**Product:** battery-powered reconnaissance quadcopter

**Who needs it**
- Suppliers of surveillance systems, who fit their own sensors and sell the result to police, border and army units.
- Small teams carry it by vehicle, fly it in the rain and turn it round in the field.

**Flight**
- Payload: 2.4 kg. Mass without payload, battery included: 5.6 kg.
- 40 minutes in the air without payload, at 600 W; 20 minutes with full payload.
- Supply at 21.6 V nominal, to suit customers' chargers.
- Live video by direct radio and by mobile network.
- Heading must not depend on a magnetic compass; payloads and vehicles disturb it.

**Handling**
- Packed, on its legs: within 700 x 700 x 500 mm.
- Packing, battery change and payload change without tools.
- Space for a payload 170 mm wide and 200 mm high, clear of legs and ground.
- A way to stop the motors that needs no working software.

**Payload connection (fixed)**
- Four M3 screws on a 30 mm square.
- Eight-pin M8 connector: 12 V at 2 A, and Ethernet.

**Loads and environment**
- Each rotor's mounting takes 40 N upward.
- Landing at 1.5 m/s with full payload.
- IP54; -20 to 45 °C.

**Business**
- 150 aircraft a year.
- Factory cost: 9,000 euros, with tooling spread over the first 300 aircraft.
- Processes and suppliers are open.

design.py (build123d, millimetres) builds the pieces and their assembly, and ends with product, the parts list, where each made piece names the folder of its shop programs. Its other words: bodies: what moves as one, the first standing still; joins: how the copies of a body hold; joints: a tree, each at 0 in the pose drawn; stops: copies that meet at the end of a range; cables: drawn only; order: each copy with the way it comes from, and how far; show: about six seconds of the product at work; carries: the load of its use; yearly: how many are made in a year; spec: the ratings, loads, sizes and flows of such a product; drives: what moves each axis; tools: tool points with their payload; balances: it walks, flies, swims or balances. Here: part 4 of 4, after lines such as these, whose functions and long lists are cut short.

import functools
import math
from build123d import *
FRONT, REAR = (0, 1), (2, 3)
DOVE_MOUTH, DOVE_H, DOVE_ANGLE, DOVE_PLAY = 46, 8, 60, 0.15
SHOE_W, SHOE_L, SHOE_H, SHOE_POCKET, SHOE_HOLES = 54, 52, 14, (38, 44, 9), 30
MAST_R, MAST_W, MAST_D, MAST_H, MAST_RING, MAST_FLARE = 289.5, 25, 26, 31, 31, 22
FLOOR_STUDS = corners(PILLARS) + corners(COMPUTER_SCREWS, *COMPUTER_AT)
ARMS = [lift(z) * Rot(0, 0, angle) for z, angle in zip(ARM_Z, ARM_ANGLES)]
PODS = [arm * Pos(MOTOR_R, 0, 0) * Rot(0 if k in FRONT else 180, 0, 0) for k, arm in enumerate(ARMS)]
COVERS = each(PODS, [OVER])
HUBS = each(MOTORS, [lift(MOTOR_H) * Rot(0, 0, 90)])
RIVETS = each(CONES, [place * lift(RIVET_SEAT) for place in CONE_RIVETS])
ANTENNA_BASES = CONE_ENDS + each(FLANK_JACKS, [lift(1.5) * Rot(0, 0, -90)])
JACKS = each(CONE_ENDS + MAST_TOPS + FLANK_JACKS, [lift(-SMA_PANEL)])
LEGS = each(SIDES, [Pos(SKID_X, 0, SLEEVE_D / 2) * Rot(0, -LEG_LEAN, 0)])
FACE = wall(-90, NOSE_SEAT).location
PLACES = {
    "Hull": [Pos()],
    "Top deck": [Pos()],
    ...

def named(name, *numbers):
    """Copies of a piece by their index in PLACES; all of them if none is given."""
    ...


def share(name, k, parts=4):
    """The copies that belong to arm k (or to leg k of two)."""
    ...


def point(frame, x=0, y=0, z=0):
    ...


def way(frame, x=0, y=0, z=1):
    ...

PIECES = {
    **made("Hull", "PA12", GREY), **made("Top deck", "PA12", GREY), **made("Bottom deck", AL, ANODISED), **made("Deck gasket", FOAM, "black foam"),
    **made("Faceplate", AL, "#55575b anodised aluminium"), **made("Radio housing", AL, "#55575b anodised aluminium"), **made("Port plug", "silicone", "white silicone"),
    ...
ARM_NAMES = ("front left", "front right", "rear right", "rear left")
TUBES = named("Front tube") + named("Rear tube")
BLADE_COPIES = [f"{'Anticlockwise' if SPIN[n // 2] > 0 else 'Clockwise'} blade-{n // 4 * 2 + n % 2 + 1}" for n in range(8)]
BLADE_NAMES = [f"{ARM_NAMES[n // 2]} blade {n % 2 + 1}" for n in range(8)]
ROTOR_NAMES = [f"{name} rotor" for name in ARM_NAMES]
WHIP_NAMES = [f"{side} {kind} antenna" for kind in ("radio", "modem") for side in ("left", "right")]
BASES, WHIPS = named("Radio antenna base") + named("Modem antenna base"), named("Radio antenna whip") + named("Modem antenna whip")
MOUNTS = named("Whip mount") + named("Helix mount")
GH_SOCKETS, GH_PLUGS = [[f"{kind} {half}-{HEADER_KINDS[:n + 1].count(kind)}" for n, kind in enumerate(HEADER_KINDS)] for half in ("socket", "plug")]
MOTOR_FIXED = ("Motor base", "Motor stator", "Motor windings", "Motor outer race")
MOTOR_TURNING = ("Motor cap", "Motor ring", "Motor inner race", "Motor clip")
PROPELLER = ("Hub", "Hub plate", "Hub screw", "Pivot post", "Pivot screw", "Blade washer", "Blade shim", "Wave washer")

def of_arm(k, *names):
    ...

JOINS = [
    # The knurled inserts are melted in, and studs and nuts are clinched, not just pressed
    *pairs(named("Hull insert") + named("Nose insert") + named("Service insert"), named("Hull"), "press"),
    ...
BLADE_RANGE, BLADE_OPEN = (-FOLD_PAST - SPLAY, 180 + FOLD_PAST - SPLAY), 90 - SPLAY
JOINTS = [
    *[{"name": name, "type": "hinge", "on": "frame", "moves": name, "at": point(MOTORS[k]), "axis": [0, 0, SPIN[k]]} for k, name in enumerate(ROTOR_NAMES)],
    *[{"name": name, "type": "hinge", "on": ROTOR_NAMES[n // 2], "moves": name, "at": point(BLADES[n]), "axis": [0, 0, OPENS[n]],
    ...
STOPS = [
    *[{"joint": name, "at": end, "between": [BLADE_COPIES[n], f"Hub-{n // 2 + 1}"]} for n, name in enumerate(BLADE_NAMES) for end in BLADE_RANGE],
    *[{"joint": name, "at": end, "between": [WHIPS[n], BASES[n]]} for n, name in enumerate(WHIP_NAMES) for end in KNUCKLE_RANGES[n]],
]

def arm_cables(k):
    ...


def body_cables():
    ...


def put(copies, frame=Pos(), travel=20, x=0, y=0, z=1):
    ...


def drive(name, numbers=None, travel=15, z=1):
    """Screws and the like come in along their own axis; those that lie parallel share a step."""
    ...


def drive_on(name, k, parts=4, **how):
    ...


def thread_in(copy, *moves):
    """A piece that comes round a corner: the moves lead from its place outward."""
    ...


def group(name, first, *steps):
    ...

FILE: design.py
def arm_order(k):
    """An arm is built and wired on the bench, plugs first down the tube; its bung is then laid round the leads, and it is bolted on."""
    arm, pod, cover, name = ARMS[k], PODS[k], COVERS[k], ARM_NAMES[k]
    if k in FRONT:
        fittings, fastening = drive("Antenna jack", [k], 14, z=-1), [put(named("Mount rivet", n) + named("Rivet mandrel", n), RIVETS[n]) for n in (2 * k, 2 * k + 1)]
    else:
        fittings = [thread_in(f"Antenna jack-{k + 1}", (0, 0, 1 - MAST_H), way(arm, MAST_W, 0, 0)), *drive("Pinch insert", [k - 2])]
        fastening = drive("Pinch washer", [k - 2]) + drive("Pinch screw", [k - 2])
    return [
        group(f"{name} mount", [MOUNTS[k]], *fittings),
        group(f"{name} lamp", of_arm(k, "Lamp lens"), *drive_on("Lamp board", k, z=-1)),
        group(f"{name} pod", of_arm(k, "Pod shell"), *drive_on("Neck pin", k), put(of_arm(k, *MOTOR_FIXED, *MOTOR_TURNING), pod), *drive_on("Motor screw", k),
              put([f"@{name} lamp"], pod, z=-1)),
        group(f"{name} controller", of_arm(k, "Speed controller"), put(of_arm(k, "Phase socket"), pod), *drive_on("Lamp socket", k)),
        group(f"{name} cover", of_arm(k, "Pod cover"), *drive_on("Heat sink", k, z=-1), *drive_on("Heat sink screw", k), put([f"@{name} controller"], pod),
              *drive("Vent", [k - 2] * (k in REAR)), *drive_on("Phase plug", k, travel=8), *drive_on("Lamp plug", k, travel=5)),
        group(f"{name} arm", of_arm(k, "Root cap"), *drive_on("Root pin", k), put([TUBES[k]], arm, z=-1), put(of_arm(k, "Root saddle"), arm, z=-1), *drive_on("Root screw", k),
              put([f"@{name} mount"], arm, 80, x=1, z=0), *fastening, put([f"@{name} pod"], pod, 30), put([f"@{name} cover"], cover, 30),
              *drive_on("Rim screw", k, travel=25), *drive_on("Neck screw", k)),
        *drive_on("Backing plate", k, z=-1), *drive_on("Arm bung", k), put([f"@{name} arm"], arm, 30, x=1, z=0), *drive_on("Flange screw", k, travel=60),
    ]


def leg_order(k):
    leg, name = LEGS[k], ("left leg", "right leg")[k]
    return [
        group(name, share("Skid tee", k, 2), put(share("Strut", k, 2), leg, 35), *drive_on("Leg plug", k, 2, travel=35),
              *drive_on("Strut pin", k, 2, travel=25), *drive_on("Lock ring", k, 2, travel=30), put(share("Skid", k, 2), leg, 280, y=1, z=0),
              *drive_on("Skid sleeve", k, 2, travel=110)),
        put([f"@{name}"], leg, z=-1), *drive_on("Cross screw", k, 2),
    ]


def propeller_order(k):
    hub, name = HUBS[k], f"{ARM_NAMES[k]} propeller"
    blades = [group(BLADE_NAMES[n], [BLADE_COPIES[n]], *drive("Blade bush", [n])) for n in (2 * k, 2 * k + 1)]
    layers = [of_arm(k, "Blade washer"), *[[f"@{blade['group']}"] for blade in blades], *[of_arm(k, piece) for piece in ("Blade shim", "Wave washer", "Hub plate", "Pivot screw")]]
    return [*blades, group(name, of_arm(k, "Hub"), *drive_on("Pivot post", k, z=-1), *[put(layer, hub) for layer in layers]), put([f"@{name}"], hub), *drive_on("Hub screw", k, travel=20)]


ORDER = [
    {"put": ["Hull-1"]}, *drive("Hull insert"), *drive("Nose insert"), *drive("Service insert"), *drive("Deck gasket", [0], z=-1),
    group("floor", ["Bottom deck-1"], *drive("Stud", range(len(FLOOR_STUDS)), z=-1), *drive("Long stud", travel=20, z=-1), *drive("Blind nut"), *drive("Hull vent"),
          *drive("Radio grommet"), *drive("Payload grommet"), *drive("Keel"), *drive("Leg socket", z=-1), *drive("Socket screw"), *drive("Pillar"), *drive("Damper")),
    group("dock", ["Payload dock-1"], *drive("Stop screw"), *drive("Panel socket", [1])),
    put(["@floor"], travel=40, z=-1), *drive("Deck screw"), put(["@dock"], z=-1), *drive("Dock screw"),
    *[step for k in range(4) for step in arm_order(k)],
    group("radio", ["Radio housing-1"], put(named("Stud")[-2:], z=-1), *drive("Mesh radio", travel=25), *drive("Lock nut", (0, 1), 25), *drive("Panel socket", [0]),
          *drive("Port plug"), *drive("Radio gasket")),
    put(["@radio"], z=-1), *drive("Housing screw", travel=35),
    *[thread_in(f"Antenna jack-{n + 1}", way(JACKS[n], z=-32), (0, 0, 80)) for n in (4, 5)], *drive("Jack nut", travel=30),
    *drive("Safety button"), *drive("Button nut"), *drive("Service socket"), *drive("Service screw"),
    *drive("Computer", travel=80), *drive("Lock nut", range(2, 6)), *drive("Spacer", range(4)),
    group("power", ["Power board-1"], put(named("Supply socket") + named("Arm socket")), put(GH_SOCKETS[:4], travel=15)),
    put(["@power"], travel=80), *drive("Power board washer"), *drive("Lock nut", range(6, 10)), *drive("Arm plug", travel=8), put(GH_PLUGS[:4], travel=15),
    # The inlet's short leads pass the wall plug first, and are plugged into the board before their socket is pushed home
    *drive("Supply plug", travel=10), *drive("Battery socket"), *drive("Inlet screw"),
    group("flight", ["Flight board-1"], put(GH_SOCKETS[4:], travel=15)),
    group("shelf", ["Shelf-1"], *drive("Shelf nut"), *drive("Receiver"), *drive("Modem"), *drive("Module screw"), *drive("Spacer", range(4, 8)), put(["@flight"]),
          *drive("Flight board screw")),
    put(["@shelf"], travel=50), *drive("Pillar screw"), put(GH_PLUGS[4:], travel=15),
    group("nose", ["Faceplate-1"], *drive("Camera", z=-1), *drive("Camera screw"), *drive("Nose lamp", z=-1)),
    *drive("Nose gasket"), put(["@nose"], FACE), *drive("Faceplate screw"), *drive("Deck gasket", [1]),
    group("lid", ["Top deck-1"], *drive("Lock bush"), *drive("Brow pad")), put(["@lid"]), *drive("Lid washer"), *drive("Lid screw"),
    *leg_order(0), *leg_order(1),
    *drive("Helix antenna"), *[put([BASES[n], WHIPS[n]], ANTENNA_BASES[n], 30) for n in range(4)],
    *[step for k in range(4) for step in propeller_order(k)],
    put(["Payload shoe-1"], travel=70, y=1, z=0), *drive("Payload thumb screw"),
    group("case", ["Battery case-1"], *drive("Battery insert"), *drive("Vent", [2])),
    group("battery", ["Battery base-1"], *drive("Lead grommet"), *[put(named("Cell", n)) for n in (2, 3, 1, 4, 0, 5)], put(named("Protection board"), travel=90),
          {"put": named("Lead tie"), "in_place": "tied"}, *drive("Cell pad"), *drive("Side pad"), put(["@case"], travel=100), *drive("Battery screw"), *drive("Plunger nut", z=-1)),
    put(["@battery"], travel=220, y=1, z=0), put(named("Plunger body") + named("Plunger pin"), travel=25), *drive("Battery plug"),
]

PEAK_THRUST = 40  # N at each rotor, which the arms are rated for

product = {
    "name": "Quadcopter",
    "yearly": 150,
    "pieces": PIECES,
    "bodies": {
        "frame": ["Hull-1"],
        **{name: of_arm(k, *MOTOR_TURNING, *PROPELLER) for k, name in enumerate(ROTOR_NAMES)},
        **{name: [BLADE_COPIES[n], *named("Blade bush", n)] for n, name in enumerate(BLADE_NAMES)},
        **{name: [copy] for name, copy in zip(WHIP_NAMES, WHIPS)},
        "battery lock": named("Plunger pin"),
    },
    "joins": JOINS,
    "joints": JOINTS,
    "stops": STOPS,
    # Direct drive: 300 KV is 0.032 N m per ampere, so 19 A give the rated and 30 A the peak torque.
    # A rotor carries its 21 N of the loaded aircraft at 3,200 rpm and 0.57 N m, and gives 35 N at 4,200 rpm and the peak torque.
    # Each controller holds its phases to those 30 A, whatever the throttle; it then takes 24 A from the battery.
    "drives": [{"joint": name, "by": of_arm(k, "Motor base", "Motor cap"), "rated": 0.6, "peak": 0.95, "speed": 25200, "brake": False} for k, name in enumerate(ROTOR_NAMES)],
    "tools": [{"on": "Payload shoe-1", "at": point(PLACES["Payload shoe"][0], z=DOVE_H - SHOE_H), "payload_kg": 2.4}],
    "balances": True,
    # Rails
    #   21.6 V (25.2 full), 45 A loaded, 100 A peak: six cells > protection board > two 10 AWG leads > XT90 anti-spark plug, the isolator > inner XT90 > power board.
    #   Three converters on the power board, each behind a fuse of its own, so that a fault on one rail leaves the others up:
    #   12 V, 1.5 A: F1, U1 > computer and mesh radio, a red lead each.
    #   5 V, 2 A: F2, U2 > flight board (red lead, with the battery's voltage signal) > receiver and modem (blue leads). 3.3 V is made on the flight board.
    #   12 V, 2 A: F3, U3, F4 > four pins of the payload socket (red lead). Its other four carry Ethernet to the computer (blue lead), for control and video.
    # Each motor: XT60 plug > 14 AWG pair in the tube > 40 A controller in the pod > three phases with a plug. No brake or encoder: the controller reads back-EMF.
    #   The grey lead brings its throttle from the flight board and takes back its current and speed; its 5 V output feeds the lamp board (white lead).
    # Sensors: gyro and barometer on the flight board; camera and service socket > computer; helix antennas > receiver; whips > radio and modem (brown coax).
    # Video: camera > computer > mesh radio, and by USB > modem (blue leads).
    # Stop: all four throttle signals pass gate U5 on the flight board, which needs no firmware. It shuts when the safety button is pressed or its white lead
    #   breaks, or when the computer raises the remote cut (blue lead); the controllers then stop. The button is for still rotors, the remote cut for turning ones. There is no fan.
    # Plugs at the boards, by their pins: 2 safety button; 3 arms and nose lamps; 4 12 V for computer and radio; 5 12 V for the payload;
    #   6 serial ports of computer, modem and receiver; 7 5 V from the power board to the flight board.
    # Hull, radio housing, dock and battery are sealed. Tubes and pods are wet and drain: what lies in them is potted, varnished or greased.
    # The small plugs at the bought modules are not drawn
    "cables": body_cables() + [wire for k in range(4) for wire in arm_cables(k)],
    "order": ORDER,
    "show": [
        {"move": {name: BLADE_OPEN for name in BLADE_NAMES}, "seconds": 1.2},
        {"light": True, "seconds": 0.3},
        {"move": {name: 2160 for name in ROTOR_NAMES}, "seconds": 3.5, "steady": True},
        {"move": {**{name: 0 for name in BLADE_NAMES}, **{name: 80 for name in WHIP_NAMES[:2]}}, "seconds": 1.2},
    ],
    "carries": [{"on": ["Payload shoe-1"], "newtons": 24}],
    "spec": {
        "size": [630, 630, None], "grams": 5600, "volts": 21.6, "watts": 600, "ip": 54, "run_hours": 0.67,
        "loads": [{"on": f"Pod shell-{k + 1}", "newtons": PEAK_THRUST, "way": [0, 0, 1], "at": point(PODS[k])} for k in range(4)],
    },
}
